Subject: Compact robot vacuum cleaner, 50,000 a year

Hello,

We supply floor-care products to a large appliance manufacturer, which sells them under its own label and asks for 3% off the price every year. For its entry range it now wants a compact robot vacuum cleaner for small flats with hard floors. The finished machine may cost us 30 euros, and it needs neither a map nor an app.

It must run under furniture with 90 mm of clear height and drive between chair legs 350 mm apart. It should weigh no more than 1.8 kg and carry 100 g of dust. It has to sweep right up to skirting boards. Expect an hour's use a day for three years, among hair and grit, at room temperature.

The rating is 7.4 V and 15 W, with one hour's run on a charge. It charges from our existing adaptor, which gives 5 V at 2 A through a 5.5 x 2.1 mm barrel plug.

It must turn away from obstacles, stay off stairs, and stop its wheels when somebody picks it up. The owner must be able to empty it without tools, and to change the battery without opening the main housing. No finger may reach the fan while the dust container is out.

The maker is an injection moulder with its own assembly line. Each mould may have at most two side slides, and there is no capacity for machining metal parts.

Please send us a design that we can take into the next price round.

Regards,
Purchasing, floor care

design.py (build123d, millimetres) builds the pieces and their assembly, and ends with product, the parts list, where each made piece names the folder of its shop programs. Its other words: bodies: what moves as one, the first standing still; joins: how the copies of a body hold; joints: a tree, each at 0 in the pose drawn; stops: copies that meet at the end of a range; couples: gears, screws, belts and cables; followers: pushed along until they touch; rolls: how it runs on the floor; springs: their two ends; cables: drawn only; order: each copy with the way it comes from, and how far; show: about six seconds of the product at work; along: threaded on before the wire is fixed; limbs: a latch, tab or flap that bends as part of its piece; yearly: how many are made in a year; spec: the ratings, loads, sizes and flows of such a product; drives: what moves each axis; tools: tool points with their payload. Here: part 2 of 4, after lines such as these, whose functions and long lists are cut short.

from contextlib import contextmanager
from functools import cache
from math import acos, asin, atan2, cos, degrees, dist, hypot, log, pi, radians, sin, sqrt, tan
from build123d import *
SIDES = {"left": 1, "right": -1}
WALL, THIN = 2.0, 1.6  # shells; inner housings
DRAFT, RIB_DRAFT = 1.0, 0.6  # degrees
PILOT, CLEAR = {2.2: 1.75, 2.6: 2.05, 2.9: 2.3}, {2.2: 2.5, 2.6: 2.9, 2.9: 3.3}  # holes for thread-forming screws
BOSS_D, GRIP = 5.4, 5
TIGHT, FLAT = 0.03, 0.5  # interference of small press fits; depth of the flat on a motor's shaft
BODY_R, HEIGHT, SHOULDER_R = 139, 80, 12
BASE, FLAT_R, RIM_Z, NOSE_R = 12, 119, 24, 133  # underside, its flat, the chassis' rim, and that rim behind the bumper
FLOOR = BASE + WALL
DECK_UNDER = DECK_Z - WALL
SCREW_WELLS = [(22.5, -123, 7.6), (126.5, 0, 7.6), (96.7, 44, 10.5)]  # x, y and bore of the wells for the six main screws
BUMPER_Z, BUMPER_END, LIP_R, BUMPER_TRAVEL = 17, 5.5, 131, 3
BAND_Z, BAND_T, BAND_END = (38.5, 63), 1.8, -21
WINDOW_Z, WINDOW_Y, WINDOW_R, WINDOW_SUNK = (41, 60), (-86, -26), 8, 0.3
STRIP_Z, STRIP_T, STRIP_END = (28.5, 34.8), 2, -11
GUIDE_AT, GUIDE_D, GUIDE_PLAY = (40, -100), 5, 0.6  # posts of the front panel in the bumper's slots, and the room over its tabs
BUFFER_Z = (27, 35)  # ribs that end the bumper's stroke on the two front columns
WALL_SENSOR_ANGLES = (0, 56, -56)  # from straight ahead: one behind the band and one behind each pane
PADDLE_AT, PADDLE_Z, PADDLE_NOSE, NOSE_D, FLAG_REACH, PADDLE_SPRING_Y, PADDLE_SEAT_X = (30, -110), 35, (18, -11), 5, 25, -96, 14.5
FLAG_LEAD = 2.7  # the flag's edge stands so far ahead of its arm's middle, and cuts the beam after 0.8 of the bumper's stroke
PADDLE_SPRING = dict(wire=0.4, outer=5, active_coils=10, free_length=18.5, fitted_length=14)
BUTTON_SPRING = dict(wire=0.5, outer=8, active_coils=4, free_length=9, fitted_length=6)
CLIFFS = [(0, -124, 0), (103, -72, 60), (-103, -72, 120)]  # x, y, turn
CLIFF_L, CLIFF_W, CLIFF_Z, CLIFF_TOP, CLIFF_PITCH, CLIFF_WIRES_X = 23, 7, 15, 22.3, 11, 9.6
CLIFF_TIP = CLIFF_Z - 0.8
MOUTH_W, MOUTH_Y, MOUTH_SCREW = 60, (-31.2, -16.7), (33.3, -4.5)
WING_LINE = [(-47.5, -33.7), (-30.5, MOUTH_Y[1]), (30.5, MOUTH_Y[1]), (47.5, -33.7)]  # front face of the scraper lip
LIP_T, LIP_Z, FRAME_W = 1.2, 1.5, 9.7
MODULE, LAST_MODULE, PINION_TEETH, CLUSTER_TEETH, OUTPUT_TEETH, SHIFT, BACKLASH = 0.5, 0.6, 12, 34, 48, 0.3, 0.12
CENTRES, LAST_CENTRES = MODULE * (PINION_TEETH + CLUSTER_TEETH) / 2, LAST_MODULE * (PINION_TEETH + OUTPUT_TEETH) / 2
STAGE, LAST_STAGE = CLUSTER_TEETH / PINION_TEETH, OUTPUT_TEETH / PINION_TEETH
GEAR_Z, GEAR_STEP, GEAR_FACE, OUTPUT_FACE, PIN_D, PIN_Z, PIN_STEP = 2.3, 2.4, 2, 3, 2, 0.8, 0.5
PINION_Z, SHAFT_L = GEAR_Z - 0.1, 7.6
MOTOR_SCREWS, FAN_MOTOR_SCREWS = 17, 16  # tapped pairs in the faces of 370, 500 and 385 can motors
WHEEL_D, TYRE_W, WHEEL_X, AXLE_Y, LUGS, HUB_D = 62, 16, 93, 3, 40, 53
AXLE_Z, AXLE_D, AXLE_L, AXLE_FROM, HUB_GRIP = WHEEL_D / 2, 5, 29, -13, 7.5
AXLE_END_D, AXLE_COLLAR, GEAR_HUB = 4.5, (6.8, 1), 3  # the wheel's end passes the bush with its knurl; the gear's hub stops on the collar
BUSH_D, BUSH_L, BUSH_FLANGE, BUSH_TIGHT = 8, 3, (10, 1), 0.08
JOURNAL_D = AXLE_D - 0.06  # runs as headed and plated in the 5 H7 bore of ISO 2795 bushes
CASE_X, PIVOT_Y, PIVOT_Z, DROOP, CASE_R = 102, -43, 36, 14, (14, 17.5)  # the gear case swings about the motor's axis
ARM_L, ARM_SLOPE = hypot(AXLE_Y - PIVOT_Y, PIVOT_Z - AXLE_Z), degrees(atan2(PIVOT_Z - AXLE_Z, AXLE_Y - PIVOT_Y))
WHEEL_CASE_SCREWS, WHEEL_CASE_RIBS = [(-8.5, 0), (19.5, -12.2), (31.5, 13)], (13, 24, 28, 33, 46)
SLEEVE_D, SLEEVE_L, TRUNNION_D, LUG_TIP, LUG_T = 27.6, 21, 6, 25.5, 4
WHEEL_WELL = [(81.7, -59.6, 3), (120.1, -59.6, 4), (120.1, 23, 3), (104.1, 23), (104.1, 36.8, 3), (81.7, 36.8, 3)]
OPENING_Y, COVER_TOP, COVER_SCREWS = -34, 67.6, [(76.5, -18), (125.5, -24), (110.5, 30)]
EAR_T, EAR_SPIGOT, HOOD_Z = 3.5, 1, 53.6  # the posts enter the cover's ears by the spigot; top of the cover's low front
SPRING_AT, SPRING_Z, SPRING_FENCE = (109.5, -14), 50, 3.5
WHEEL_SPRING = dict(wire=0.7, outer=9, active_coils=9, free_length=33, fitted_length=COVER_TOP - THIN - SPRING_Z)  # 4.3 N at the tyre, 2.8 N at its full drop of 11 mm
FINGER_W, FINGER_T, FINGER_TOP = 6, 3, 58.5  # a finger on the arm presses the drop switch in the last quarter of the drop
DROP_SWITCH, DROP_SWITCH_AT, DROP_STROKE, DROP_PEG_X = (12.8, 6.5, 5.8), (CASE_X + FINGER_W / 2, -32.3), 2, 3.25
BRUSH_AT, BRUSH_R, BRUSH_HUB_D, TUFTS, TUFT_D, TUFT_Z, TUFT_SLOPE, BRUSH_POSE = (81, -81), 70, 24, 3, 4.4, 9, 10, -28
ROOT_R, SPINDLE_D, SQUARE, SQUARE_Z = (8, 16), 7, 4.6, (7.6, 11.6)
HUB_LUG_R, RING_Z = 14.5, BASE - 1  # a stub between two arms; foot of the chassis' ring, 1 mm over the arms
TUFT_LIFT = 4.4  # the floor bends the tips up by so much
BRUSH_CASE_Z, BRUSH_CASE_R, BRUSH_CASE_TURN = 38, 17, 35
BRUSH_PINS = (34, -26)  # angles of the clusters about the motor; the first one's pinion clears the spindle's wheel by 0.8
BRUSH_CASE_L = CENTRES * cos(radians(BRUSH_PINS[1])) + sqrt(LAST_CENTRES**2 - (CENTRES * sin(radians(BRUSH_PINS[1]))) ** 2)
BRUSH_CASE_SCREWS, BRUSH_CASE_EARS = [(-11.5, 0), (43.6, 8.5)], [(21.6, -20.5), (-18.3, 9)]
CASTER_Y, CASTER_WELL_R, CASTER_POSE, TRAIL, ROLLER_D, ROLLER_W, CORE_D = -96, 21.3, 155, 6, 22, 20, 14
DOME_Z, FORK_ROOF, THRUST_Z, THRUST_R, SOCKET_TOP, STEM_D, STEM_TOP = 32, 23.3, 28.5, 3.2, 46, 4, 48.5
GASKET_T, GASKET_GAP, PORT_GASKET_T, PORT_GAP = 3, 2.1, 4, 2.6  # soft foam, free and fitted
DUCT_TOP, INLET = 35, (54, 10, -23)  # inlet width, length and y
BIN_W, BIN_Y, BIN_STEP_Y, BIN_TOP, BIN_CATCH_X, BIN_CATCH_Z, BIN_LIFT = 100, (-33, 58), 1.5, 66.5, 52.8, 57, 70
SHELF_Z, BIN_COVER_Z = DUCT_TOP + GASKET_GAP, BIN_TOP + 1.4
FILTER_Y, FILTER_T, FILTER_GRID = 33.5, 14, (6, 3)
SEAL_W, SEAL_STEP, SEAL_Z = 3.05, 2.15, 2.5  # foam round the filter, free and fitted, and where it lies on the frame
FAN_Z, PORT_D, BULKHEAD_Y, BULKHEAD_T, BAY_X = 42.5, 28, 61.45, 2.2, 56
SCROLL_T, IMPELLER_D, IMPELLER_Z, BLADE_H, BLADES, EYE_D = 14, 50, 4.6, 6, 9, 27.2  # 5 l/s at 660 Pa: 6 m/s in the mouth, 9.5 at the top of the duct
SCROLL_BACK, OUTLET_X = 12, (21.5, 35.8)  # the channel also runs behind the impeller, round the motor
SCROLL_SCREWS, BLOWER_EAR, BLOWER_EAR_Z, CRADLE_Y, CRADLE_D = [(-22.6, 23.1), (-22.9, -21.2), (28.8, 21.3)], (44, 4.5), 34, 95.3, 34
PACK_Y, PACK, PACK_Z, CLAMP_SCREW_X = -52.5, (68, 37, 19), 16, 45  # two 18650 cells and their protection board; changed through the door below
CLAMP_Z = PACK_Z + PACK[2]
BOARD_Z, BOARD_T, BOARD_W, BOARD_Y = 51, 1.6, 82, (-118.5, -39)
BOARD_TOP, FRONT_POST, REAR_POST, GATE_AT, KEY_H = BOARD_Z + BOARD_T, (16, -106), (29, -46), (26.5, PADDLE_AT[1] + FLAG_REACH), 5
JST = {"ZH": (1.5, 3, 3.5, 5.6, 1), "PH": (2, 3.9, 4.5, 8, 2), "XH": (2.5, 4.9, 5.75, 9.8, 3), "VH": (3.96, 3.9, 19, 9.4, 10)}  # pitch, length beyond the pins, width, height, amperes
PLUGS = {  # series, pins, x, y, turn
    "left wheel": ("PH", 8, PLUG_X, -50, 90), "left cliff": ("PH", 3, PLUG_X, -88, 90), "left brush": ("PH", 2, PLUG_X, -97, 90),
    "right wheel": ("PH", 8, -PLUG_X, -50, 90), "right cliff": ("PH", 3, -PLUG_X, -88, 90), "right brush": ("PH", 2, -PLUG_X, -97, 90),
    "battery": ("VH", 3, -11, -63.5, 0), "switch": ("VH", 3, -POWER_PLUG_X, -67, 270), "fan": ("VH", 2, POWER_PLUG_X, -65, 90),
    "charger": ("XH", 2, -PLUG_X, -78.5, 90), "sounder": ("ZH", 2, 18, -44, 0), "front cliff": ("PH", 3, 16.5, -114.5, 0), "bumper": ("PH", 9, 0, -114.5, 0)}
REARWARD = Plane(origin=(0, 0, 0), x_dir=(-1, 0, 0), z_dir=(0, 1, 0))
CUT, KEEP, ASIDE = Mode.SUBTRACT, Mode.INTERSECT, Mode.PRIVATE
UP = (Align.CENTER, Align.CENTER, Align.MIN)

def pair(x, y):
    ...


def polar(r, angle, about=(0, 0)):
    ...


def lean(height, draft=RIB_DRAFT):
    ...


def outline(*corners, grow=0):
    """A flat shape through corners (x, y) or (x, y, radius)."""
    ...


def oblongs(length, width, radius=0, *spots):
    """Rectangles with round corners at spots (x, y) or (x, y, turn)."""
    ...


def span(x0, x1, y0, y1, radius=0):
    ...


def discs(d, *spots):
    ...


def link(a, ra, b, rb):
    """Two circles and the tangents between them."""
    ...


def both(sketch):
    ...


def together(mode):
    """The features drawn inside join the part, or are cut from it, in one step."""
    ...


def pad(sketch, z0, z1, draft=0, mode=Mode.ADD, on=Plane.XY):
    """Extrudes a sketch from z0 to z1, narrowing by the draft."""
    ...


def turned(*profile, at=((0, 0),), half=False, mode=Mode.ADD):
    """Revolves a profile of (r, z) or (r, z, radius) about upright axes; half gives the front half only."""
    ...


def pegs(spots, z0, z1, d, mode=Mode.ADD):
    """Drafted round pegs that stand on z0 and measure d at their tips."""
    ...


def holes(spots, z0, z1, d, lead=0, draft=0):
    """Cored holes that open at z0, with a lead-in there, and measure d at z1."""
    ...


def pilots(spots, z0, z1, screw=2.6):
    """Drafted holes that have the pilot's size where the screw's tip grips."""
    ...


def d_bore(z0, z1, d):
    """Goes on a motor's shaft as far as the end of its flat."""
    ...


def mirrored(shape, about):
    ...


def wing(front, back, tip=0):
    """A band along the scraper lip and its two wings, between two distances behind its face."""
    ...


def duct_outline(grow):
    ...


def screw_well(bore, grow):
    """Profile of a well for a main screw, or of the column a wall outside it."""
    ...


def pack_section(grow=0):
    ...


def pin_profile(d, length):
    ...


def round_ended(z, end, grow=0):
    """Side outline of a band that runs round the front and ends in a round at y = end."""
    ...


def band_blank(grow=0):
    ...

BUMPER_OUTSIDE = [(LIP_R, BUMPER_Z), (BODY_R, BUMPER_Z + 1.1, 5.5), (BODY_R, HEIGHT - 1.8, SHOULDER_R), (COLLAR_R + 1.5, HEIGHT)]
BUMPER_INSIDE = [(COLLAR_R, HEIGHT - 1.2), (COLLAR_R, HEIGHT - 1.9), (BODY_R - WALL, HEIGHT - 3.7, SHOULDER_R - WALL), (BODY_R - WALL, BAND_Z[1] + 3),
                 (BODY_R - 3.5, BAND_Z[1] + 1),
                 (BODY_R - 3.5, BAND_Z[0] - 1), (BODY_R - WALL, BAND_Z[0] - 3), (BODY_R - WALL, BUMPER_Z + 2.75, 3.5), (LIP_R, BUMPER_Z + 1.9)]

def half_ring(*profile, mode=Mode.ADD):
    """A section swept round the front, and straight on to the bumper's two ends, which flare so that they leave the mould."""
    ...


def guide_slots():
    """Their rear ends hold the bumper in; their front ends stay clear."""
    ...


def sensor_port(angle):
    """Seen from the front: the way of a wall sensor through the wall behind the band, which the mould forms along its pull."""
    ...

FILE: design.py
@cache
def make_bumper():
    nose_x, nose_y = PADDLE_AT[0] + PADDLE_NOSE[0], PADDLE_AT[1] + PADDLE_NOSE[1] - NOSE_D / 2
    (column_x, column_y, bore), (low, high) = SCREW_WELLS[0], BUFFER_Z
    column = column_y - screw_well(bore, 1.8)[1][0] + lean(low - BASE, DRAFT)
    with BuildPart() as bumper:
        # guide tabs under the deck, buffers, pushers for the paddles and skids on the chassis' rim
        pad(oblongs(12, 2.8, 0, *pair(GUIDE_AT[0], DECK_UNDER - GUIDE_PLAY - 1.3)), -BODY_R + 3, GUIDE_AT[1] + 6, RIB_DRAFT, on=REARWARD)
        pad(oblongs(2.4, high - low, 0, *pair(column_x, (low + high) / 2)), -BODY_R + 2, column - BUMPER_TRAVEL, RIB_DRAFT, on=REARWARD)
        pad(oblongs(9, 2.2, 0, *pair(nose_x + 0.5, PADDLE_Z)), -BODY_R + 6, nose_y, RIB_DRAFT, on=REARWARD)
        pad(oblongs(8, 1.8, 0, *pair(36, RIM_Z + 0.95)), -BODY_R + 3, -125, RIB_DRAFT, on=REARWARD)
        pad(oblongs(8, 2.2, 0, *pair(NOSE_R + 1, RIM_Z + 0.95)), -46, -12, RIB_DRAFT, on=REARWARD)
        turned((0, RIM_Z - 1), (BODY_R - 1.5, RIM_Z - 1), (BODY_R - 1.5, HEIGHT - 10), (BODY_R - 4, HEIGHT - 5.5), (0, HEIGHT - 5.5), mode=KEEP)
        half_ring(*BUMPER_OUTSIDE, *BUMPER_INSIDE)
        add(band_blank(0.1), mode=CUT)
        pad(guide_slots(), DECK_UNDER - 4, DECK_UNDER, 0, CUT)
        for angle in WALL_SENSOR_ANGLES:
            pad(sensor_port(angle), 0, BODY_R, 0, CUT, Plane.XZ)
        with BuildSketch(mode=ASIDE) as notches:  # the lip clears the cliff sensors over the whole travel
            for back in (0, BUMPER_TRAVEL / 2, BUMPER_TRAVEL):
                add(oblongs(CLIFF_L + 8, CLIFF_W + 6, 5, *[(x, y - back, turn) for x, y, turn in CLIFFS]))
            add(both(span(CLIFFS[1][0], CLIFFS[1][0] + 14.3, CLIFFS[1][1] + 6, 0)))
        pad(notches.sketch, BUMPER_Z - 1, RIM_Z - 1, 0, CUT)
    return bumper.part


def window_outline(grow=0):
    return span(WINDOW_Y[0] - grow, WINDOW_Y[1] + grow, WINDOW_Z[0] - grow, WINDOW_Z[1] + grow, WINDOW_R + grow)


@cache
def make_band():
    with BuildPart() as band:
        add(band_blank())
        pad(window_outline(), -BODY_R, BODY_R, 0, CUT, Plane.YZ)
    return band.part


@cache
def make_side_window():
    """Sunk pane near an end of the band; turned over, it fits the other end."""
    with BuildPart() as window:
        turned((BODY_R - BAND_T, BAND_Z[0]), (BODY_R - WINDOW_SUNK, BAND_Z[0]), (BODY_R - WINDOW_SUNK, BAND_Z[1]), (BODY_R - BAND_T, BAND_Z[1]), half=True)
        pad(window_outline(-0.25), 0, BODY_R, 0, KEEP, Plane.YZ)
    return window.part


def make_rub_strip():
    low, high = STRIP_Z
    with BuildPart() as strip:
        turned((BODY_R, low), (BODY_R + STRIP_T, low + 0.1, 0.6), (BODY_R + STRIP_T, high - 0.1, 0.6), (BODY_R, high), half=True)
        pad(round_ended(STRIP_Z, STRIP_END), -2 * BODY_R, 2 * BODY_R, 0, KEEP, Plane.YZ)
    return strip.part


@cache
def make_left_paddle():
    """Bell crank that the bumper pushes; its flag enters a light gate"""
    with BuildPart() as paddle:
        with BuildSketch(mode=ASIDE) as plan:
            add([discs(7.4), link((0, 0), 1.5, PADDLE_NOSE, 1.5), discs(NOSE_D, PADDLE_NOSE), span(-1.5, 1.5, 0, FLAG_REACH + 0.8),
                 span(-FLAG_LEAD - 0.1, 4, FLAG_REACH - 0.8, FLAG_REACH + 0.8)])
        for end in (2.5, -2.5):
            pad(plan.sketch, 0, end, RIB_DRAFT)
        pad(span(-FLAG_LEAD, 3.9, FLAG_REACH - 0.75, FLAG_REACH + 0.75), 2, BOARD_Z - 4 - PADDLE_Z, RIB_DRAFT)
        pegs([(0, 0)], 2, BOARD_Z - 0.3 - PADDLE_Z, 6.9)  # the board keeps it on its post
        turned((0, -2.5), (2.4, -2.5), (2.05, -2.1), (1.85, BOARD_Z - PADDLE_Z), (0, BOARD_Z - PADDLE_Z), mode=CUT)
        for end in (2.5, -2.5):
            holes([PADDLE_NOSE], end, 0, 2)
        pad(discs(3.6, (PADDLE_SPRING_Y - PADDLE_AT[1], 0)), 0, -4.5, 3, on=Plane.YZ)  # spigot for the spring
    return paddle.part


def make_right_paddle():
    return mirrored(make_left_paddle(), Plane.YZ)


def coil(spring):
    with BuildPart() as wound:
        Cylinder(spring["outer"] / 2, spring["fitted_length"], align=UP)
        Cylinder(spring["outer"] / 2 - spring["wire"], spring["fitted_length"], align=UP, mode=CUT)
    return wound.part


def make_paddle_spring():
    return coil(PADDLE_SPRING)


def make_button_spring():
    return coil(BUTTON_SPRING)


def make_wheel_spring():
    return coil(WHEEL_SPRING)


# ---------------------------------------------------------------- gearing

@cache
def spur(module, teeth, shift):
    """Involute teeth of 20 degrees, the first of them on +x."""
    pitch, involute = module * teeth / 2, lambda a: tan(a) - a
    base, root, tip = pitch * cos(radians(20)), pitch - (1.25 - shift) * module, pitch + (0.95 + shift) * module
    half = lambda r: degrees((pi / 2 + 2 * shift * tan(radians(20)) - BACKLASH / 2 / module) / teeth + involute(radians(20)) - involute(acos(min(base / r, 1))))
    start = max(base, root + 0.2 * module)
    flank = [(r, half(r)) for r in (start, (start + tip) / 2, tip)]
    with BuildLine() as tooth:
        rising = ThreePointArc(*[polar(r, -a) for r, a in flank])
        falling = ThreePointArc(*[polar(r, a) for r, a in flank[::-1]])
        Line(rising @ 1, falling @ 0)
        ThreePointArc(falling @ 1, polar(root, 180 / teeth), polar(start, 360 / teeth - flank[0][1]))
    with BuildSketch() as wheel:
        add(Face(Wire([edge.rotate(Axis.Z, 360 * k / teeth) for k in range(teeth) for edge in tooth.edges()])))
    return wheel.sketch


def meeting(a, ra, b, rb):
    """Where a circle about a meets one about b, to the left of the line from a to b."""
    gap = dist(a, b)
    return polar(ra, degrees(atan2(b[1] - a[1], b[0] - a[0]) + acos((ra**2 + gap**2 - rb**2) / (2 * ra * gap))), a)


FIRST_PIN, LAST_PIN = polar(CENTRES, -14), polar(LAST_CENTRES, 194, (ARM_L, 0))
WHEEL_TRAIN = [(0, 0), FIRST_PIN, meeting(FIRST_PIN, CENTRES, LAST_PIN, CENTRES), LAST_PIN, (ARM_L, 0)]  # motor, clusters, output
BRUSH_TRAIN = [(0, 0), *[polar(CENTRES, angle) for angle in BRUSH_PINS], (BRUSH_CASE_L, 0)]
WHEEL_RATIO, BRUSH_RATIO = STAGE**3 * LAST_STAGE, STAGE**2 * LAST_STAGE


def gear_z(k):
    return GEAR_Z + k * GEAR_STEP


def case_depth(train):
    return gear_z(len(train) - 2) + OUTPUT_FACE + 0.4


def phases(train):
    """The angle of each shaft at which its teeth lie in the gaps of the next."""
    angles = [BRUSH_CASE_TURN - BRUSH_POSE if train is BRUSH_TRAIN else 0]
    for a, b in list(zip(train, train[1:]))[::-1]:
        teeth, way = OUTPUT_TEETH if b == train[-1] else CLUSTER_TEETH, degrees(atan2(b[1] - a[1], b[0] - a[0]))
        angles.insert(0, (way + (way + 180 + 180 / teeth - angles[0]) * teeth / PINION_TEETH) % (360 / PINION_TEETH))
    return angles


def motor_screw_spots(train):
    way = degrees(atan2(train[1][1], train[1][0]))
    return [polar(MOTOR_SCREWS / 2, way + turn) for turn in (90, -90)]


@cache
def make_pinion():
    with BuildPart() as pinion:
        pad(spur(MODULE, PINION_TEETH, SHIFT), 0, GEAR_FACE + 0.3)
        pad(discs(4.4), 0, GEAR_FACE + 3.4)
        d_bore(0, 6, PIN_D - TIGHT)
    return pinion.part


def cluster(module, length):
    with BuildPart() as gear:
        pad(spur(MODULE, CLUSTER_TEETH, -SHIFT), 0, GEAR_FACE)
        pad(spur(module, PINION_TEETH, SHIFT), GEAR_FACE, length)
        holes([(0, 0)], 0, length, PIN_D + 0.1, lead=0.3)
    return gear.part


CLUSTER_L, LAST_CLUSTER_L = GEAR_STEP + GEAR_FACE + 0.2, GEAR_STEP + OUTPUT_FACE + 0.2


@cache
def make_cluster_gear():
    return cluster(MODULE, CLUSTER_L)


@cache
def make_last_cluster_gear():
    return cluster(LAST_MODULE, LAST_CLUSTER_L)


def output_wheel():
    """Toothed rim and web of the last wheel."""
    pad(spur(LAST_MODULE, OUTPUT_TEETH, -SHIFT), 0, OUTPUT_FACE)
    for z0, z1 in ((0, 0.6), (OUTPUT_FACE, OUTPUT_FACE - 0.6)):
        turned((4.8, z0), (11.8, z0), (11.5, z1), (5.1, z1), mode=CUT)


@cache
def make_axle_gear():
    with BuildPart() as gear:
        output_wheel()
        turned((0, -GEAR_HUB), (4.25, -GEAR_HUB), (4.3, 0), (4.3, OUTPUT_FACE + 0.3), (0, OUTPUT_FACE + 0.3))
        holes([(0, 0)], -GEAR_HUB, OUTPUT_FACE + 1, JOURNAL_D - 0.08, lead=0.4)
    return gear.part


@cache
def make_spindle_gear():
    """Last wheel of a brush drive, with the spindle and its square."""
    face = BRUSH_CASE_Z - gear_z(2)
    shoulder, end, r = face - SQUARE_Z[1], face - SQUARE_Z[0], SPINDLE_D / 2
    with BuildPart() as gear:
        output_wheel()
        turned((0, -4.5), (r - 0.35, -4.5), (r - 0.05, -4.2), (r, 0), (r + 1, 0), (r + 1, OUTPUT_FACE + 0.3), (r, OUTPUT_FACE + 0.3),
               (r - lean(shoulder - OUTPUT_FACE), shoulder), (0, shoulder))
        pad(oblongs(SQUARE, SQUARE, 0.8), shoulder, end)
        turned((0, -4.5), (1.8, -4.5), (1.6, end - 10), (0, end - 10), mode=CUT)
        pilots([(0, 0)], end, end - 8.5)
    return gear.part


def gear_case(train, radii, screws):
    """Tray with the motor under its floor, seats for the pins and bosses for the lid's screws."""
    depth, output = case_depth(train), train[-1]
    pad(link((0, 0), radii[0], output, radii[1]), 0, depth, RIB_DRAFT)
    pad(link((0, 0), radii[0] - 1.5, output, radii[1] - 1.5), depth, WALL, RIB_DRAFT, CUT)
    pegs(screws, 0, depth, 4.6)
    pilots(screws, depth, WALL, 2.2)
    for k, pin in enumerate(train[1:-1]):
        pegs([pin], WALL - 0.5, gear_z(k) - 0.1, 4.2)
        holes([pin], gear_z(k) - 0.1, PIN_Z + k * PIN_STEP, PIN_D + 0.02, lead=0.3)
    holes([(0, 0)], 0, WALL, 6.4, lead=0.3)  # pilot of the motor
    holes(motor_screw_spots(train), 0, WALL, 2.3)


def gear_case_lid(train, radii, screws, pin_length):
    depth = case_depth(train)
    pad(link((0, 0), radii[0] - 0.1, train[-1], radii[1] - 0.1), depth, depth + WALL)
    pad(discs(6.2, *screws), depth, depth + WALL)
    pegs([(0, 0)], depth, SHAFT_L + 0.4, 3)  # keeps the pinion on its flat
    for k, pin in enumerate(train[1:-1]):
        tip = min(gear_z(k) + (CLUSTER_L if pin != train[-2] else LAST_CLUSTER_L) + 0.2, depth)
        if tip < depth:
            pegs([pin], depth, tip, 4.2)
        holes([pin], tip, PIN_Z + k * PIN_STEP + pin_length + 0.1, PIN_D + 0.02, 0.3, RIB_DRAFT)


def sunk_screw_holes(spots, top):
    holes(spots, top, top - 1, 4.5)
    holes(spots, top, top - WALL, CLEAR[2.2])


# ---------------------------------------------------------------- wheel modules

def arm_frame(side):
    """Origin on the face of the wheel motor, x toward the axle, z outward."""
    along = polar(1, -ARM_SLOPE)
    return Plane((side * CASE_X, PIVOT_Y, PIVOT_Z), (0, *along), (side, 0, 0)).location


def level(y0, y1, z0, z1):
    """A rectangle that stands upright in the robot, on the sloping gear case."""
    return Rot(0, 0, ARM_SLOPE) * span(y0 - PIVOT_Y, y1 - PIVOT_Y, z0 - PIVOT_Z, z1 - PIVOT_Z)


WHEEL_DEPTH, BRUSH_DEPTH, WHEEL_PIN_L, BRUSH_PIN_L = case_depth(WHEEL_TRAIN), case_depth(BRUSH_TRAIN), 12, 10
SEAT_Y, BUSH_Z = (SPRING_AT[1] - 6.4, SPRING_AT[1] + 6.4), (gear_z(3) - GEAR_HUB - AXLE_COLLAR[1] - 0.15, WHEEL_DEPTH)  # the flanges face the axle's collar and its gear


@cache
def make_left_wheel_case():
    flare = (CASE_R[1] - CASE_R[0]) / ARM_L
    with BuildPart() as case:
        # spring seat, stop lug and the drop switch's finger
        pad(level(*SEAT_Y, SPRING_Z - 3, SPRING_Z + 0.05), 0, WHEEL_DEPTH, RIB_DRAFT)
        pad(level(*SEAT_Y, SPRING_Z - 3, SPRING_Z + SPRING_FENCE), 0, WALL)
        for y, way in zip(SEAT_Y, (1, -1)):
            pad(level(y, y + way * 1.5, SPRING_Z - 1, SPRING_Z + SPRING_FENCE), 0, WHEEL_DEPTH, RIB_DRAFT)
        pad(level(LUG_TIP - 7, LUG_TIP, PIVOT_Z - LUG_T, PIVOT_Z), 0, WHEEL_DEPTH, RIB_DRAFT)
        pad(level(PIVOT_Y - FINGER_T / 2, PIVOT_Y + FINGER_T / 2, PIVOT_Z + CASE_R[0] - 1, FINGER_TOP), 0, FINGER_W, RIB_DRAFT)
        pegs([(x, -CASE_R[0] - flare * x + 0.1) for x in WHEEL_CASE_RIBS], 0, WHEEL_DEPTH, 1.8)
        gear_case(WHEEL_TRAIN, CASE_R, WHEEL_CASE_SCREWS)
        seat = BUSH_Z[0] - BUSH_FLANGE[1]
        pegs([(ARM_L, 0)], WALL - 0.5, seat, BUSH_D + 3.4)
        holes([(ARM_L, 0)], seat, WALL, BUSH_D - BUSH_TIGHT, lead=0.3)
        holes([(ARM_L, 0)], WALL, 0, AXLE_D + 0.6)
        # sleeve round the motor: the arm's inner journal
        r = SLEEVE_D / 2
        turned((12.3, 0), (r + lean(SLEEVE_L) - 0.03, 0), (r - 0.03, -SLEEVE_L), (12.55, -SLEEVE_L))
        shoulder = CASE_X - WHEEL_WELL[0][0] - THIN - 0.3
        pad(oblongs(1.6, 2, 0, (0, r), (0, -r)), 0, -shoulder, RIB_DRAFT)
    return case.part


@cache
def make_left_wheel_case_lid():
    top, shoulder = WHEEL_DEPTH + WALL, WHEEL_WELL[1][0] - THIN - 0.3 - CASE_X
    with BuildPart() as lid:
        gear_case_lid(WHEEL_TRAIN, CASE_R, WHEEL_CASE_SCREWS, WHEEL_PIN_L)
        pad(level(*SEAT_Y, SPRING_Z - 3, SPRING_Z + SPRING_FENCE), WHEEL_DEPTH, top)
        turned((0, top), (4.5 + lean(shoulder - top, DRAFT), top), (4.5, shoulder), (TRUNNION_D / 2, shoulder), (TRUNNION_D / 2, shoulder + 2.2),
               (TRUNNION_D / 2 - 0.4, shoulder + 2.6), (0, shoulder + 2.6))  # outer journal
        holes([(0, 0)], shoulder + 3, top, 3, draft=RIB_DRAFT)
        pad(discs(BUSH_FLANGE[0] + 3.4, (ARM_L, 0)), top, BUSH_Z[1] + BUSH_L)
        holes([(ARM_L, 0)], BUSH_Z[1], BUSH_Z[1] + BUSH_FLANGE[1], BUSH_FLANGE[0] + 0.3)
        holes([(ARM_L, 0)], BUSH_Z[1] + BUSH_FLANGE[1], BUSH_Z[1] + BUSH_L, BUSH_D - BUSH_TIGHT, lead=0.3)
        sunk_screw_holes(WHEEL_CASE_SCREWS, top)
        belly = Rot(0, 0, -degrees(asin((CASE_R[1] - CASE_R[0]) / ARM_L))) * Plane.YZ.location
        bevel = outline((-CASE_R[0] - 0.1, top - 1.6), (-CASE_R[0] + 2, top + 0.5), (-CASE_R[0] - 0.1, top + 0.5))
        pad(bevel, -6, 18, 0, CUT, Plane(belly))  # clears the pan's slope at full drop
    return lid.part


def make_right_wheel_case():
    return mirrored(make_left_wheel_case(), Plane.XZ)


def make_right_wheel_case_lid():
    return mirrored(make_left_wheel_case_lid(), Plane.XZ)


@cache
def well_cover_hull(inset=0):
    foot, front, rear = PIVOT_Z - bool(inset), WHEEL_WELL[0][1] - 1, WHEEL_WELL[-1][1] + 1
    hood = outline((front, PIVOT_Z - 6), (rear, PIVOT_Z - 6), (rear, COVER_TOP, 30), (-21.5, COVER_TOP, 3), (-27, HOOD_Z, 2), (front, HOOD_Z, 12), grow=-inset)
    with BuildPart() as hull:
        pad(outline(*WHEEL_WELL, grow=-inset), foot, COVER_TOP + 1, DRAFT)
        pad(hood, 0, BODY_R, 0, KEEP, Plane.YZ)
    return hull.part


def saddles():
    inner, outer = WHEEL_WELL[0][0], WHEEL_WELL[1][0]
    return [pad(discs(d + 0.3, (PIVOT_Y, PIVOT_Z)), x - 3, x + 3, 0, ASIDE, Plane.YZ) for d, x in ((SLEEVE_D, inner + 1), (TRUNNION_D, outer - 1))]

@cache
def make_left_well_cover():
    """Hood over a wheel: it closes the arm's bearings, stops its rise and seats its spring"""
    roof, (switch_x, switch_y) = COVER_TOP - THIN, DROP_SWITCH_AT
    (nook_x, nook_y), (rear_x, rear_y) = WHEEL_WELL[3], COVER_SCREWS[2]
    with BuildPart() as cover:
        add(well_cover_hull())
        for (x, y), way in zip(COVER_SCREWS[:2], (1, -1)):
            pad(outline((x + 6 * way, y - 4.4), (x - 4.2 * way, y - 4.4, 4), (x - 4.2 * way, y + 4.4, 4), (x + 6 * way, y + 4.4)), PIVOT_Z, PIVOT_Z + EAR_T)
        # the rear ear takes the wheel's overloads: it fills the nook, and a gusset ties its free side to the wall
        outer, back = rear_x + 5.4, rear_y + 4.4
        pad(span(nook_x - 1, outer, nook_y - 1, back), PIVOT_Z, PIVOT_Z + EAR_T)
        gusset = pad(span(outer - 1.7, outer, nook_y - 1.4, back), PIVOT_Z + EAR_T, PIVOT_Z + 18, RIB_DRAFT, ASIDE)
        add(gusset & pad(outline((nook_y - 2, PIVOT_Z), (back + 1, PIVOT_Z), (back + 1, PIVOT_Z + EAR_T), (nook_y - 2, PIVOT_Z + 18)), 0, BODY_R, 0, ASIDE, Plane.YZ))
        add([well_cover_hull(THIN), *saddles()], mode=CUT)
        holes(COVER_SCREWS, PIVOT_Z, PIVOT_Z + EAR_SPIGOT, BOSS_D + 0.15, lead=0.5)
        holes(COVER_SCREWS, PIVOT_Z, PIVOT_Z + EAR_T, CLEAR[2.6])
        # a cone finds the spring's top
        turned((0, roof - 8), (1.3, roof - 8), (3.45, roof - 2), (3.55, roof + 0.5), (0, roof + 0.5), at=[SPRING_AT])
        turned((0, roof - 3.5), (1.2, roof - 3.5), (2, roof), (2.05, COVER_TOP), (0, COVER_TOP), at=[SPRING_AT], mode=CUT)
        # slot for the arm's finger, and pegs for the drop switch
        pad(span(CASE_X - 0.7, CASE_X + FINGER_W + 0.7, PIVOT_Y - FINGER_T / 2 - 0.8, switch_y - 4), HOOD_Z + 1, HOOD_Z - 3, 0, CUT)
        turned((0, HOOD_Z), (1, HOOD_Z), (1, HOOD_Z + 2.7), (0.7, HOOD_Z + 3), (0, HOOD_Z + 3), at=[(switch_x + x, switch_y) for x in (DROP_PEG_X, -DROP_PEG_X)])
    return cover.part


def make_right_well_cover():
    return mirrored(make_left_well_cover(), Plane.YZ)


COLLAR_TOP = gear_z(3) - GEAR_HUB - AXLE_FROM
AXLE_PROFILE = [(0, 0), (AXLE_END_D / 2 - 0.4, 0), (AXLE_END_D / 2, 0.6), (AXLE_END_D / 2, HUB_GRIP + 0.7), (JOURNAL_D / 2, HUB_GRIP + 1.5), (JOURNAL_D / 2, COLLAR_TOP - AXLE_COLLAR[1]),
                (AXLE_COLLAR[0] / 2, COLLAR_TOP - AXLE_COLLAR[1]), (AXLE_COLLAR[0] / 2, COLLAR_TOP), (JOURNAL_D / 2, COLLAR_TOP), *pin_profile(JOURNAL_D, AXLE_L)[3:]]


def make_axle():
    """Knurled where the wheel and the gear are pressed on"""
    with BuildPart() as axle:
        turned(*AXLE_PROFILE)
    return axle.part


@cache
def make_wheel_hub():
    r, half, socket = HUB_D / 2, TYRE_W / 2, CASE_X + AXLE_FROM - WHEEL_X
    with BuildPart() as hub:
        turned((0, socket - 1.6), (4.8, socket - 1.6), (4.9, -1), (r - 2, -1), (r - 1.8, -half), (r - 0.15, -half), (r, -1.5), (r + 1, -1.4), (r + 1, 1.4), (r, 1.5),
               (r - 0.15, half), (r - 1.8, half), (r - 2, 1), (4.95, 1), (4.8, half + 0.3), (0, half + 0.3))
        pad(oblongs(r - 5.5, 1.3, 0, *[(*polar(r / 2 + 1.5, a), a) for a in range(0, 360, 60)]), 0.5, half - 1.5, RIB_DRAFT)
        pad(oblongs(2, 4, 0, *[(*polar(r + 1.1, a), a) for a in range(30, 360, 60)]), -1.5, 1.5, 0, CUT)  # the tyre keys into the ridge
        holes([(0, 0)], half + 0.3, socket, AXLE_END_D - 0.08)
        holes([(0, 0)], half + 0.3, socket + HUB_GRIP, AXLE_D + 0.8, 0.3, DRAFT)
        holes([(0, 0)], socket + HUB_GRIP, socket + HUB_GRIP - 0.5, AXLE_END_D - 0.08, lead=0.4)
    return hub.part


@cache
def make_tyre():
    r, half, pitch = WHEEL_D / 2, TYRE_W / 2, 360 / LUGS
    with BuildPart() as tyre:
        turned((HUB_D / 2 - 1, -half), (r, -half, 1.2), (r, half, 1.2), (HUB_D / 2 - 1, half))
        add(make_wheel_hub(), mode=CUT)
        with together(CUT):  # two staggered rows of cross lugs
            for row, end in enumerate((half, -half)):
                pad(oblongs(2.6, 1.7, 0, *[(*polar(r, a), a) for a in [(k + row / 2 + 0.25) * pitch for k in range(LUGS)]]), 0, end)
    return tyre.part


# ---------------------------------------------------------------- side brushes

@cache
def make_left_brush_case():
    with BuildPart() as case:
        gear_case(BRUSH_TRAIN, (BRUSH_CASE_R, BRUSH_CASE_R), BRUSH_CASE_SCREWS)
        pegs(BRUSH_TRAIN[-1:], WALL - 0.5, gear_z(2) - 0.2, SPINDLE_D + 3)
        holes(BRUSH_TRAIN[-1:], gear_z(2) - 0.2, WALL, SPINDLE_D + 0.1, 0.3, RIB_DRAFT)
    return case.part


FELT_T = 2


@cache
def make_left_brush_case_lid():
    """Bottom plate of a brush drive, with the spindle's neck and two feet"""
    top, neck, r = BRUSH_DEPTH + WALL, BRUSH_CASE_Z - FLOOR - FELT_T + 0.3, SPINDLE_D / 2 + 0.08
    with BuildPart() as lid:
        gear_case_lid(BRUSH_TRAIN, (BRUSH_CASE_R, BRUSH_CASE_R), BRUSH_CASE_SCREWS, BRUSH_PIN_L)
        for x, y in BRUSH_CASE_EARS:
            pad(link((x, y), 3.6, (min(max(x, 0), BRUSH_CASE_L), 0), 8), BRUSH_DEPTH, top)
        holes(BRUSH_CASE_EARS, BRUSH_DEPTH, top, CLEAR[2.6])
        pegs(BRUSH_TRAIN[-1:], top, neck, SPINDLE_D + 3.6)
        turned((0, BRUSH_DEPTH), (r + 0.3, BRUSH_DEPTH), (r, BRUSH_DEPTH + 0.3), (r - lean(neck - BRUSH_DEPTH), neck), (0, neck), at=BRUSH_TRAIN[-1:], mode=CUT)
        for k, pin in enumerate(BRUSH_TRAIN[1:-1]):
            holes([pin], BRUSH_DEPTH, PIN_Z + k * PIN_STEP + BRUSH_PIN_L + 0.1, PIN_D + 0.04)
        sunk_screw_holes(BRUSH_CASE_SCREWS, top)
    return lid.part


def make_right_brush_case():
    return mirrored(make_left_brush_case(), Plane.XZ)


def make_right_brush_case_lid():
    return mirrored(make_left_brush_case_lid(), Plane.XZ)


FELT_D = (SPINDLE_D, 14)


def make_felt_washer():
    """Keeps hair out of the spindle's bearing"""
    with BuildPart() as washer:
        pad(discs(FELT_D[1]), 0, FELT_T)
        holes([(0, 0)], 0, FELT_T, FELT_D[0])
    return washer.part


def arm_plane(angle):
    return Plane((0, 0, TUFT_Z), (*polar(1, angle + 90), 0), (*polar(cos(radians(TUFT_SLOPE)), angle), -sin(radians(TUFT_SLOPE))))


TUFT_PLANES = [arm_plane(angle) for angle in range(0, 360, 360 // TUFTS)]


def tuft_root(end, mode=Mode.ADD, on=Plane.XY):
    pad(discs(TUFT_D), ROOT_R[0], end, 0, mode, on)
    pad(oblongs(TUFT_D + 1.6, TUFT_D - 1.2, 1.2), ROOT_R[0], ROOT_R[0] + 2, 0, mode, on)


@cache
def make_tuft():
    pitch, fan = 0.6, (3.1, 0.6)
    grid = [(pitch * (i + j / 2), pitch * j * sqrt(3) / 2) for i in range(-3, 4) for j in range(-3, 4) if abs(i + j) <= 3]
    with BuildPart() as tuft:
        tuft_root(ROOT_R[1] + 2)
        roots = [(Vector(x, y, ROOT_R[1] + 1.5), Vector(x * fan[0], y * fan[1] + TUFT_LIFT, BRUSH_R)) for x, y in grid]
        add([Solid.make_cylinder(0.27, (tip - root).length, Plane(root, z_dir=tip - root)) for root, tip in roots])
    return tuft.part


@cache
def make_brush_hub():
    r, (seat, top) = BRUSH_HUB_D / 2, SQUARE_Z
    with BuildPart() as hub:
        turned((0, 3.2), (5, 3.2, 14), (r, 6, 1.5), (r - 0.1, top), (0, top))
        turned((4.4, top), (r - 1.5, top), (r - 1.6, TUFT_Z - 0.5), (4.5, TUFT_Z - 0.5), mode=CUT)
        for plane in TUFT_PLANES:
            with BuildSketch(plane.offset(ROOT_R[0] - 2.5)):
                Ellipse(5, 3.05)
            with BuildSketch(plane.offset(ROOT_R[1])):
                Ellipse(3.3, 3.2)
            loft()
            tuft_root(ROOT_R[1] + 1, CUT, plane)
        pad(discs(3), r - 2, HUB_LUG_R, on=arm_plane(180 / TUFTS))
        pad(oblongs(SQUARE + 0.15, SQUARE + 0.15, 0.7), top, seat, RIB_DRAFT, CUT)
        turned((0, 3), (2.8, 3), (2.7, seat - 1.5), (CLEAR[2.6] / 2, seat - 1.5), (CLEAR[2.6] / 2, seat), (0, seat), mode=CUT)
    return hub.part


# ---------------------------------------------------------------- caster

def roller_pocket(grow=0):
    x, end, crown = ROLLER_W / 2 + 0.7 + grow, 9.6 + grow, ROLLER_D / 2 + 0.9 + grow
    with BuildSketch() as shape:
        with BuildLine():
            rear = ThreePointArc((x, TRAIL + end), (0, TRAIL + crown), (-x, TRAIL + end))
            front = ThreePointArc((-x, TRAIL - end), (0, TRAIL - crown), (x, TRAIL - end))
            Line(rear @ 1, front @ 0)
            Line(front @ 1, rear @ 0)
        make_face()
    return shape.sketch


FORK_R, FORK_Z, FORK_TOP, ROLLER_PIN = CASTER_WELL_R - 0.9, 5.5, FORK_ROOF + 1.8, (3, 28.6)
CLIP_W, CLIP_Z, CLIP_THROAT = 5.4, (8, 14), 2.6  # two open clips hold the roller's pin, so that the roller pulls out for cleaning


def clip_mouth():
    """The pin's seat, its throat and the lead-in below."""
    z, half = ROLLER_D / 2, CLIP_THROAT / 2
    way = outline((-half, z), (-half, z - 1.2), (-half - 0.5, CLIP_Z[0]), (half + 0.5, CLIP_Z[0]), (half, z - 1.2), (half, z))
    return Pos(TRAIL, 0) * (way + discs(ROLLER_PIN[0] + 0.02, (0, z)))


@cache
def make_caster_fork():
    end, half = ROLLER_PIN[1] / 2 + 0.3, CLIP_W / 2
    with BuildPart() as fork:
        turned((0, FORK_Z), (11, FORK_Z, 15), (FORK_R - 0.25, FORK_Z + 4, 2.5), (FORK_R, FORK_TOP), (0, FORK_TOP))
        with BuildPart(mode=CUT):  # cored from above
            turned((0, FORK_Z + 1.8), (10.5, FORK_Z + 1.8), (FORK_R - 1.9, FORK_Z + 5.3), (FORK_R - 1.6, FORK_TOP), (0, FORK_TOP))
            pad(roller_pocket(1.7), FORK_Z, FORK_TOP, RIB_DRAFT, CUT)
            pad(span(-FORK_R, FORK_R, TRAIL - half - 2.7, TRAIL + 6.5), FORK_Z, CLIP_Z[1] + THIN, RIB_DRAFT, CUT)
            pad(span(-FORK_R - 2, FORK_R + 2, TRAIL + 6, FORK_R + 2), FORK_Z, FORK_TOP, RIB_DRAFT, CUT)
        pad(roller_pocket(), FORK_Z - 0.1, FORK_ROOF, RIB_DRAFT, CUT)
        pad(span(-end, end, TRAIL - half - 1.1, TRAIL + half + 1.1), FORK_Z, CLIP_Z[1], RIB_DRAFT, CUT)
        pad(both(span(ROLLER_W / 2 + 0.7, end - 1.1, TRAIL - half, TRAIL + half)), CLIP_Z[1], CLIP_Z[0], RIB_DRAFT)
        pad(clip_mouth(), 0.5 - end, end - 0.5, 0, CUT, Plane.YZ)
        pegs([(0, 0)], FORK_TOP - 0.5, THRUST_Z, 8.4)
        holes([(0, 0)], FORK_ROOF, THRUST_Z, STEM_D - 0.05, lead=0.3)
    return fork.part


STEM_GROOVE = (3.2, SOCKET_TOP + 0.35, SOCKET_TOP + 1)  # rolled, for a DIN 6799 clip
STEM_PROFILE = [(0, FORK_ROOF - 1.3), (3, FORK_ROOF - 1.3), (3.3, FORK_ROOF - 1), (3.3, FORK_ROOF), (STEM_D / 2, FORK_ROOF), (STEM_D / 2, STEM_TOP - 0.5),
                (STEM_D / 2 - 0.3, STEM_TOP), (0, STEM_TOP)]


def make_caster_stem():
    d, z0, z1 = STEM_GROOVE
    with BuildPart() as stem:
        turned(*STEM_PROFILE)
        turned((d / 2, z0), (STEM_D, z0), (STEM_D, z1), (d / 2, z1), mode=CUT)
    return stem.part


def make_roller_pin():
    with BuildPart() as pin:
        turned(*pin_profile(*ROLLER_PIN))
    return pin.part


CORE_RIM = [(CORE_D / 2 - 0.12, -ROLLER_W / 2), (CORE_D / 2, -1.6), (CORE_D / 2 + 0.7, -1.4), (CORE_D / 2 + 0.7, 1.4), (CORE_D / 2, 1.6), (CORE_D / 2 - 0.12, ROLLER_W / 2)]


@cache
def make_roller_core():
    r, half = CORE_D / 2, ROLLER_W / 2
    with BuildPart() as core:
        turned((0, -half - 0.3), (3, -half - 0.3), (3, -half), *CORE_RIM, (r - 1.6, half), (r - 1.85, 1.8 - half),
               (3.2, 1.8 - half), (3, half + 0.3), (0, half + 0.3))
        for end in (-half - 0.3, half + 0.3):
            holes([(0, 0)], end, 0, ROLLER_PIN[0] + 0.2, 0.3, RIB_DRAFT)
    return core.part


def make_roller_tyre():
    half = ROLLER_W / 2
    with BuildPart() as tyre:
        with BuildSketch(Plane.XZ):
            with BuildLine():
                crown = ThreePointArc((8.8, -half), (ROLLER_D / 2, 0), (8.8, half))
                Polyline(crown @ 1, *CORE_RIM[::-1], crown @ 0)
            make_face()
        revolve(axis=Axis.Z)
    return tyre.part


# ---------------------------------------------------------------- mouth, bin and blower

def make_mouth_frame():
    with BuildPart() as frame:
        pad(wing(LIP_T, FRAME_W, 5.7), BASE - 1, BASE + 1)
        pad(discs(7.4, *pair(*MOUTH_SCREW)), BASE - 1, BASE + 1)
        pad(wing(0, LIP_T + 3.6), BASE + 0.2, BASE + 1, 0, CUT)  # rebate for the lip's flange
        holes(pair(*MOUTH_SCREW), BASE - 1, BASE + 1, CLEAR[2.6])
    return frame.part


def make_scraper_lip():
    x, tip = WING_LINE[2][0], WING_LINE[3][0] + 2
    with BuildPart() as lip:
        pad(wing(0, LIP_T), BASE, LIP_Z)
        pad(outline((-tip, BASE), (-tip, BASE - 3), (-x, LIP_Z), (x, LIP_Z), (tip, BASE - 3), (tip, BASE)), -BODY_R, 0, 0, KEEP, REARWARD)  # the wings rise over the tufts
        pad(wing(0, LIP_T + 3.2), BASE, BASE + 1)
    return lip.part


def inlet(grow=0):
    return oblongs(INLET[0] + 2 * grow, INLET[1] + 2 * grow, 2.5 + grow, (0, INLET[2]))


@cache
def duct_passage():
    with BuildPart() as passage:
        loft([Pos(0, 0, BASE + 1) * duct_outline(0).face(), Pos(0, 0, DUCT_TOP) * inlet().face()], ruled=True)
    return passage.part


def make_duct():
    """Rises from the mouth to the bin's inlet"""
    (x, y), seat = MOUTH_SCREW, FLOOR + 1
    with BuildPart() as duct:
        pad(duct_outline(1.5), seat, DUCT_TOP, RIB_DRAFT)
        pad(duct_outline(1.5), seat, BASE + 1)
        pad(both(link((x, y), 3.6, (x - 7, MOUTH_Y[1] - 1), 4.5)), seat, seat + WALL)
        pegs(pair(x, y), seat, seat + 7, BOSS_D)
        pilots(pair(x, y), seat, seat + 7)
        add(duct_passage(), mode=CUT)
    return duct.part


def make_duct_gasket():
    with BuildPart() as gasket:
        pad(inlet(3.2), 0, GASKET_T)
        pad(inlet(), 0, GASKET_T, 0, CUT)
    return gasket.part


PORT_GASKET_D = PORT_D + 12


def make_port_gasket():
    with BuildPart() as gasket:
        pad(discs(PORT_GASKET_D), 0, PORT_GASKET_T)
        holes([(0, 0)], 0, PORT_GASKET_T, PORT_D)
    return gasket.part


def bin_plan(grow=0):
    return span(-BIN_W / 2 - grow, BIN_W / 2 + grow, BIN_Y[0] - grow, BIN_Y[1] + grow, 5 + grow)


@cache
def bin_hull(inset=0):
    """The box, stepped in front so that it overhangs the duct, and chamfered behind so that it rides over the port gasket."""
    step, shelf, rear, floor = BIN_STEP_Y + inset, SHELF_Z + inset, BIN_Y[1] - inset, FLOOR + inset
    with BuildPart() as hull:
        pad(bin_plan(-inset), BIN_TOP, FLOOR + inset, RIB_DRAFT)
        pad(outline((-BODY_R, 0), (step + lean(shelf, DRAFT), 0), (step, shelf, 1 + inset), (-BODY_R, shelf)), -BIN_W, BIN_W, 0, CUT, Plane.YZ)
        pad(outline((rear - 2.4, floor), (rear, floor), (rear, floor + 7)), -BIN_W, BIN_W, 0, CUT, Plane.YZ)
    return hull.part


BIN_MIDDLE = sum(BIN_Y) / 2


@cache
def make_bin():
    inner = BIN_W / 2 - THIN
    with BuildPart() as box:
        add(bin_hull())
        pad(bin_plan(THIN), BIN_TOP, BIN_TOP - WALL)
        pad(both(span(BIN_W / 2 - 1, BIN_CATCH_X, BIN_MIDDLE - 7, BIN_MIDDLE + 7)), BIN_TOP, BIN_CATCH_Z, RIB_DRAFT)  # catches for the cover
        add(bin_hull(THIN), mode=CUT)
        for y, reach in ((FILTER_Y - 0.95, 2.8), (FILTER_Y + FILTER_T + 0.95, 2.8 + SEAL_STEP)):  # slot for the filter
            pad(both(span(inner - reach, inner + 0.6, y - 0.85, y + 0.85)), FLOOR + 1, FAN_Z + 12, RIB_DRAFT)
            pad(span(-inner, inner, y - 0.7, y + 0.7), FLOOR + 1, FLOOR + THIN + reach - 0.8, RIB_DRAFT)
        pad(inlet(), SHELF_Z - 1, SHELF_Z + 3, 0, CUT)
        pad(discs(PORT_D, (0, FAN_Z)), BIN_Y[1] - 4, BIN_Y[1] + 1, 0, CUT, REARWARD)
    return box.part


FLAP_T, FLAP_ROOT = 0.5, INLET[2] - INLET[1] / 2 - 2.8


def flap_outline():
    return span(-INLET[0] / 2 - 2, INLET[0] / 2 + 2, FLAP_ROOT, INLET[2] + INLET[1] / 2 + 2, 1.5)


def make_flap():
    """Thin rubber over the bin's inlet, glued along its front edge; the draught lifts it"""
    with BuildPart() as flap:
        pad(flap_outline(), 0, FLAP_T)
    return flap.part


def bin_gasket_outlines():
    """The rim, and two openings with a bar between them that seals the filter's top."""
    x, grow = BIN_W / 2 - THIN - 0.4, THIN + 0.4
    return bin_plan(THIN - 0.2), span(-x, x, BIN_Y[0] + grow, FILTER_Y + 1, 3), span(-x, x, FILTER_Y + FILTER_T - 1, BIN_Y[1] - grow, 3)


def make_bin_gasket():
    rim, *openings = bin_gasket_outlines()
    with BuildPart() as gasket:
        pad(rim, 0, WALL)
        for opening in openings:
            pad(opening, 0, WALL, 0, CUT)
    return gasket.part


def finger_pockets(grow=0):
    return oblongs(15 + 2 * grow, 28 + 2 * grow, 5 + grow, *pair(13, BIN_MIDDLE - 2))


def hook_windows():
    return both(span(BIN_CATCH_X - 1.1, BIN_CATCH_X + 0.3, BIN_MIDDLE - 6, BIN_MIDDLE + 6))


@cache
def make_bin_cover():
    """With two finger pockets to lift the bin by"""
    top, x = BIN_COVER_Z + THIN, BIN_CATCH_X + 0.3
    with BuildPart() as cover:
        pad(bin_plan(THIN), BIN_COVER_Z, top)
        pad(span(-x - THIN, x + THIN, BIN_MIDDLE - 9, BIN_MIDDLE + 9, 1), BIN_COVER_Z, top)
        pad(finger_pockets(THIN), BIN_COVER_Z, top - 11, 3)
        pad(finger_pockets(), top, top - 11 + THIN, 3, CUT)
        pad(hook_windows(), BIN_COVER_Z, top, 0, CUT)
        hook = [(x, BIN_COVER_Z), (x - 0.12, BIN_CATCH_Z), (x - 1, BIN_CATCH_Z), (x - 1, BIN_CATCH_Z - 0.5), (x + 0.1, BIN_CATCH_Z - 3), (x + 1.05, BIN_CATCH_Z - 3),
                (x + 1.3, BIN_COVER_Z)]
        for side in SIDES.values():
            pad(outline(*[(side * a, z) for a, z in hook]), BIN_MIDDLE - 6, BIN_MIDDLE + 6, on=REARWARD)
        pad(oblongs(50, 1.3, 0, (0, BIN_Y[0] + THIN + 1.3), (0, BIN_Y[1] - THIN - 1.3)), BIN_COVER_Z, BIN_TOP - 1.5)  # these centre it on the bin
    return cover.part


FILTER_H = BIN_TOP - FLOOR - THIN


def filter_outline(inset=0, step=0):
    """The bin's section, an inset smaller all round, with a step or a sliding gap at the sides and the foot."""
    top, foot = BIN_W / 2 - THIN - inset - (step or 0.15), inset + step
    bottom, height = top - lean(FILTER_H), FILTER_H - inset
    return outline((-bottom, foot, 1), (bottom, foot, 1), (top, height, 1), (-top, height, 1))


@cache
def make_filter_frame():
    """Grid that carries the mesh in front and the pleated element behind"""
    (columns, rows), width, height = FILTER_GRID, BIN_W - 17, FILTER_H - 10
    with BuildPart() as frame:
        pad(filter_outline(), 0, SEAL_Z, RIB_DRAFT)
        pad(filter_outline(0, SEAL_STEP), SEAL_Z, FILTER_T, RIB_DRAFT)
        pad(filter_outline(THIN, SEAL_STEP), FILTER_T, 1.5, RIB_DRAFT, CUT)
        with BuildSketch(mode=ASIDE) as grid:
            with Locations((0, (FILTER_H + SEAL_STEP) / 2)):
                with GridLocations(width / columns, height / rows, columns, rows):
                    RectangleRounded(width / columns - 1.8, height / rows - 1.8, 1)
        pad(grid.sketch, 0, 1.5, 0, CUT)
    return frame.part


def make_filter_seal():
    """Closes the gap to the bin's sides and floor; the bin gasket closes the top"""
    inner = BIN_W / 2 - THIN - SEAL_STEP
    outer, slant, foot = inner + SEAL_W, lean(FILTER_H), SEAL_STEP - SEAL_W
    with BuildPart() as seal:
        pad(outline((-outer, FILTER_H), (slant - outer, foot, 1.5), (outer - slant, foot, 1.5), (outer, FILTER_H),
                    (inner, FILTER_H), (inner - slant, SEAL_STEP, 1), (slant - inner, SEAL_STEP, 1), (-inner, FILTER_H)), 0, GASKET_T)
    return seal.part


MESH_T = 0.5


def make_filter_mesh():
    with BuildPart() as mesh:
        pad(filter_outline(3), 0, MESH_T)
    return mesh.part


def make_filter_element():
    """0.025 m2 of pleated HEPA paper in a glued rim"""
    pleats, half, depth = 28, BIN_W / 2 - 7.5, FILTER_T - 1.7
    folds = [(-half + k * half / pleats, 1.2 + (depth - 2.4) * (k % 2)) for k in range(2 * pleats + 1)]
    with BuildPart() as element:
        pad(filter_outline(THIN + 0.2, SEAL_STEP), 0, depth)
        pad(span(-half + 0.2, half - 0.2, 3 + SEAL_STEP, FILTER_H - 3), 0, depth, 0, CUT)
        pad(outline(*[(x, z - 1.1) for x, z in folds], *[(x, z + 1.1) for x, z in folds[::-1]]), 2.5 + SEAL_STEP, FILTER_H - 2.5, on=REARWARD)
    return element.part


def volute(grow=0):
    """The scroll widens from the tongue, under the impeller and over it, to the outlet."""
    tongue, side, top, outlet, end = IMPELLER_D / 2 + 1.3 + grow, 28 + grow, 28.5 + grow, 36 + grow, -16 - grow
    corner = (sqrt(tongue**2 - end**2), end)
    with BuildSketch() as shape:
        add(outline((outlet, end), (outlet, top, 33 + grow), (-side, top, 27 + grow), (-side, -tongue, 26 + grow), (0, -tongue), (0, end)))
        with BuildLine():
            arc = RadiusArc((0, -tongue), corner, -tongue)
            Polyline(arc @ 1, (0, end), arc @ 0)
        make_face()
    return shape.sketch


def scroll_middle(grow=0):
    """The inner wall of the rear channel winds in toward the motor: the section grows from 44 mm2 at the bottom over 104 and 172 to 340 at the outlet."""
    return outline((OUTLET_X[0], -32), (OUTLET_X[0], 18, 17), (-22.5, 18, 19), (-22.5, -24, 22), (0, -24), (0, -32), grow=grow)


def scroll_outlet():
    return span(OUTLET_X[0] + 0.5, OUTLET_X[1] - 0.4, -20, -14)


@cache
def make_scroll():
    x, low = BLOWER_EAR[0], BLOWER_EAR_Z - FAN_Z
    with BuildPart() as scroll:
        for end in (SCROLL_T, -SCROLL_BACK):
            pad(volute(THIN), 0, end, RIB_DRAFT)
        pad(outline((-x - 4.5, low), (x + 4.5, low), (x + 4.5, low + 4), (x - 10, low + 14), (10 - x, low + 14), (-x - 4.5, low + 4)), 0, WALL)
        pegs(SCROLL_SCREWS, 0, SCROLL_T, 4.6)
        pad(volute(), SCROLL_T, WALL, RIB_DRAFT, CUT)
        add(pad(volute(-0.2), WALL, THIN - SCROLL_BACK, RIB_DRAFT, ASIDE) - pad(scroll_middle(0.15), -SCROLL_BACK, WALL + 1, RIB_DRAFT, ASIDE), mode=CUT)  # the rear channel
        pad(scroll_outlet(), SCROLL_T, THIN - SCROLL_BACK, RIB_DRAFT, CUT)
        pad(scroll_middle(-THIN), -SCROLL_BACK, 0, RIB_DRAFT, CUT)  # the motor's room
        pilots(SCROLL_SCREWS, SCROLL_T, WALL, 2.2)
        pad(oblongs(9, WALL + 0.1, 0, *pair(x, low + WALL / 2)), 0, -2 * BLOWER_EAR[1], RIB_DRAFT)  # slotted feet
        pad(both(link((x, BLOWER_EAR[1]), CLEAR[2.6] / 2, (x, 15), CLEAR[2.6] / 2 + 0.2)), low - 1, low + WALL + 1, 0, CUT, Plane((0, 0, 0), (1, 0, 0), (0, 1, 0)))
        holes([(0, 0)], 0, WALL, 10.2, lead=0.3)  # pilot of the motor
        holes(pair(FAN_MOTOR_SCREWS / 2, 0), 0, WALL, 2.8)
    return scroll.part


def make_scroll_cover():
    with BuildPart() as cover:
        pad(volute(THIN - 0.15), 0, WALL)
        pad(discs(6.2, *SCROLL_SCREWS), 0, WALL)
        pad((volute(-0.08) - volute(-1.2)) & span(-BODY_R, BODY_R, -12, BODY_R), 0, -1.2)  # centres it in the scroll
        pad(discs(EYE_D - 0.8), 0, -2.4)  # reaches into the impeller's eye and seals it to a gap of 0.4
        holes([(0, 0)], WALL, -2.4, EYE_D - 3, lead=0.8)
        bar, slot = 1.4, 4  # bars and a rib across them keep even a small child's finger out while the bin is away
        pad(oblongs(EYE_D, bar, 0, *[(0, k * (bar + slot) / 2) for k in (-3, -1, 1, 3)]), 0, WALL)
        pad(oblongs(bar, EYE_D), 0, WALL)
        sunk_screw_holes(SCROLL_SCREWS, WALL)
    return cover.part


DISC_T, BLADE_T, BLADE_ANGLE, FAN_SHAFT = 1.4, 1.2, 25, 2.3


@cache
def make_impeller():
    """Nine backward-curved blades on a disc"""
    inner, outer = EYE_D / 2 + 1.3 + BLADE_T / 2, IMPELLER_D / 2 - BLADE_T / 2 - 0.1
    sweep = lambda r: degrees(log(r / inner) / tan(radians(BLADE_ANGLE)))
    with BuildPart() as impeller:
        turned((0, -1.6), (2.8, -1.6), (2.8, 0), (IMPELLER_D / 2, 0), (IMPELLER_D / 2, DISC_T), (3, DISC_T, 1), (2.6, DISC_T + 5), (0, DISC_T + 5))
        with BuildSketch(mode=ASIDE) as blades:
            for k in range(BLADES):
                SlotArc(Edge.make_three_point_arc(*[polar(r, 360 * k / BLADES + sweep(r)) for r in (inner, sqrt(inner * outer), outer)]), BLADE_T)
        pad(blades.sketch, DISC_T, DISC_T + BLADE_H, DRAFT)
        d_bore(-1.6, DISC_T + 5, FAN_SHAFT + 0.04)
    return impeller.part


def make_impeller_shroud():
    """Welded on the blades; its lip centres it between their inner ends"""
    r = EYE_D / 2
    with BuildPart() as shroud:
        turned((r, -1), (r + 1.2, -1), (r + 1.2, 0), (IMPELLER_D / 2, 0), (IMPELLER_D / 2, 1.2), (r, 1.2))
    return shroud.part


FAN_MOTOR, CRADLE_T = (27.7, 38), 3


def make_motor_ring():
    """Foam rest of the fan motor"""
    with BuildPart() as ring:
        pad(discs(CRADLE_D + 1), 0, CRADLE_T)
        holes([(0, 0)], 0, CRADLE_T, FAN_MOTOR[0] - 0.7)
    return ring.part


# ---------------------------------------------------------------- electrics

CLIFF_BOARD = (CLIFF_L - 1, CLIFF_W, 1.0)


@cache
def make_cliff_housing():
    """Two chambers, so that the receiver sees only light that the floor throws back."""
    seat, tip = CLIFF_Z + WALL, CLIFF_TIP
    with BuildPart() as housing:
        pad(oblongs(CLIFF_L, CLIFF_W, 1.5), seat, tip)
        pad(oblongs(CLIFF_L, CLIFF_W, 1.5), seat, CLIFF_TOP, RIB_DRAFT)
        pad(oblongs(3, CLIFF_W + 1.4, 0, *pair(7.5, 0)), seat, seat + 2)  # shoulders
        pad(oblongs(CLIFF_PITCH - 1.2, CLIFF_W - 2.1, 0.6, *pair(CLIFF_PITCH / 2, 0)), tip, CLIFF_TOP, RIB_DRAFT, CUT)
    return housing.part


def make_cliff_board():
    with BuildPart() as board:
        pad(oblongs(*CLIFF_BOARD[:2], 1), 0, CLIFF_BOARD[2])
    return board.part


BOARD_HOLES = [*pair(*FRONT_POST), *pair(*REAR_POST)]


def make_main_board():
    with BuildPart() as board:
        pad(span(-BOARD_W / 2, BOARD_W / 2, *BOARD_Y, 3), 0, BOARD_T)
        holes(BOARD_HOLES, 0, BOARD_T, CLEAR[2.6])
        for series, pins, x, y, turn in [plug for plug in PLUGS.values() if plug[0] == "VH"]:
            holes([polar((pin - (pins - 1) / 2) * JST[series][0], turn, (x, y)) for pin in range(pins)], 0, BOARD_T, 1.7)
    return board.part


def make_battery_clamp():
    """Bridge over the pack, which carries the rear of the main board"""
    x, rear = CLAMP_SCREW_X + 4, REAR_POST[1] + 5
    with BuildPart() as clamp:
        pad(outline((-x, PACK_Y - 5, 4), (x, PACK_Y - 5, 4), (x, PACK_Y + 4, 3), (x - 10, rear, 3), (10 - x, rear, 3), (-x, PACK_Y + 4, 3)), 0, WALL)
        pad(span(-REAR_POST[0], REAR_POST[0], REAR_POST[1] - 0.65, REAR_POST[1] + 0.65), WALL, WALL + 4, RIB_DRAFT)
        pegs(pair(*REAR_POST), WALL, BOARD_Z - CLAMP_Z, BOSS_D)
        pilots(pair(*REAR_POST), BOARD_Z - CLAMP_Z, WALL)
        holes(pair(CLAMP_SCREW_X, PACK_Y), 0, WALL, CLEAR[2.6])
    return clamp.part


def battery_pad_outline():
    return oblongs(PACK[0] - 8, PACK[1] - 7, 3)


def make_battery_pad():
    with BuildPart() as foam:
        pad(battery_pad_outline(), 0, GASKET_T)
    return foam.part


# ---------------------------------------------------------------- bought parts

def make_battery():
    with BuildPart() as pack:
        pad(pack_section(), -PACK[0] / 2, PACK[0] / 2, on=Plane.YZ)
    return pack.part


WHEEL_MOTOR, BRUSH_MOTOR, TAG_X = (24.4, 31), (32, 19.5), 8
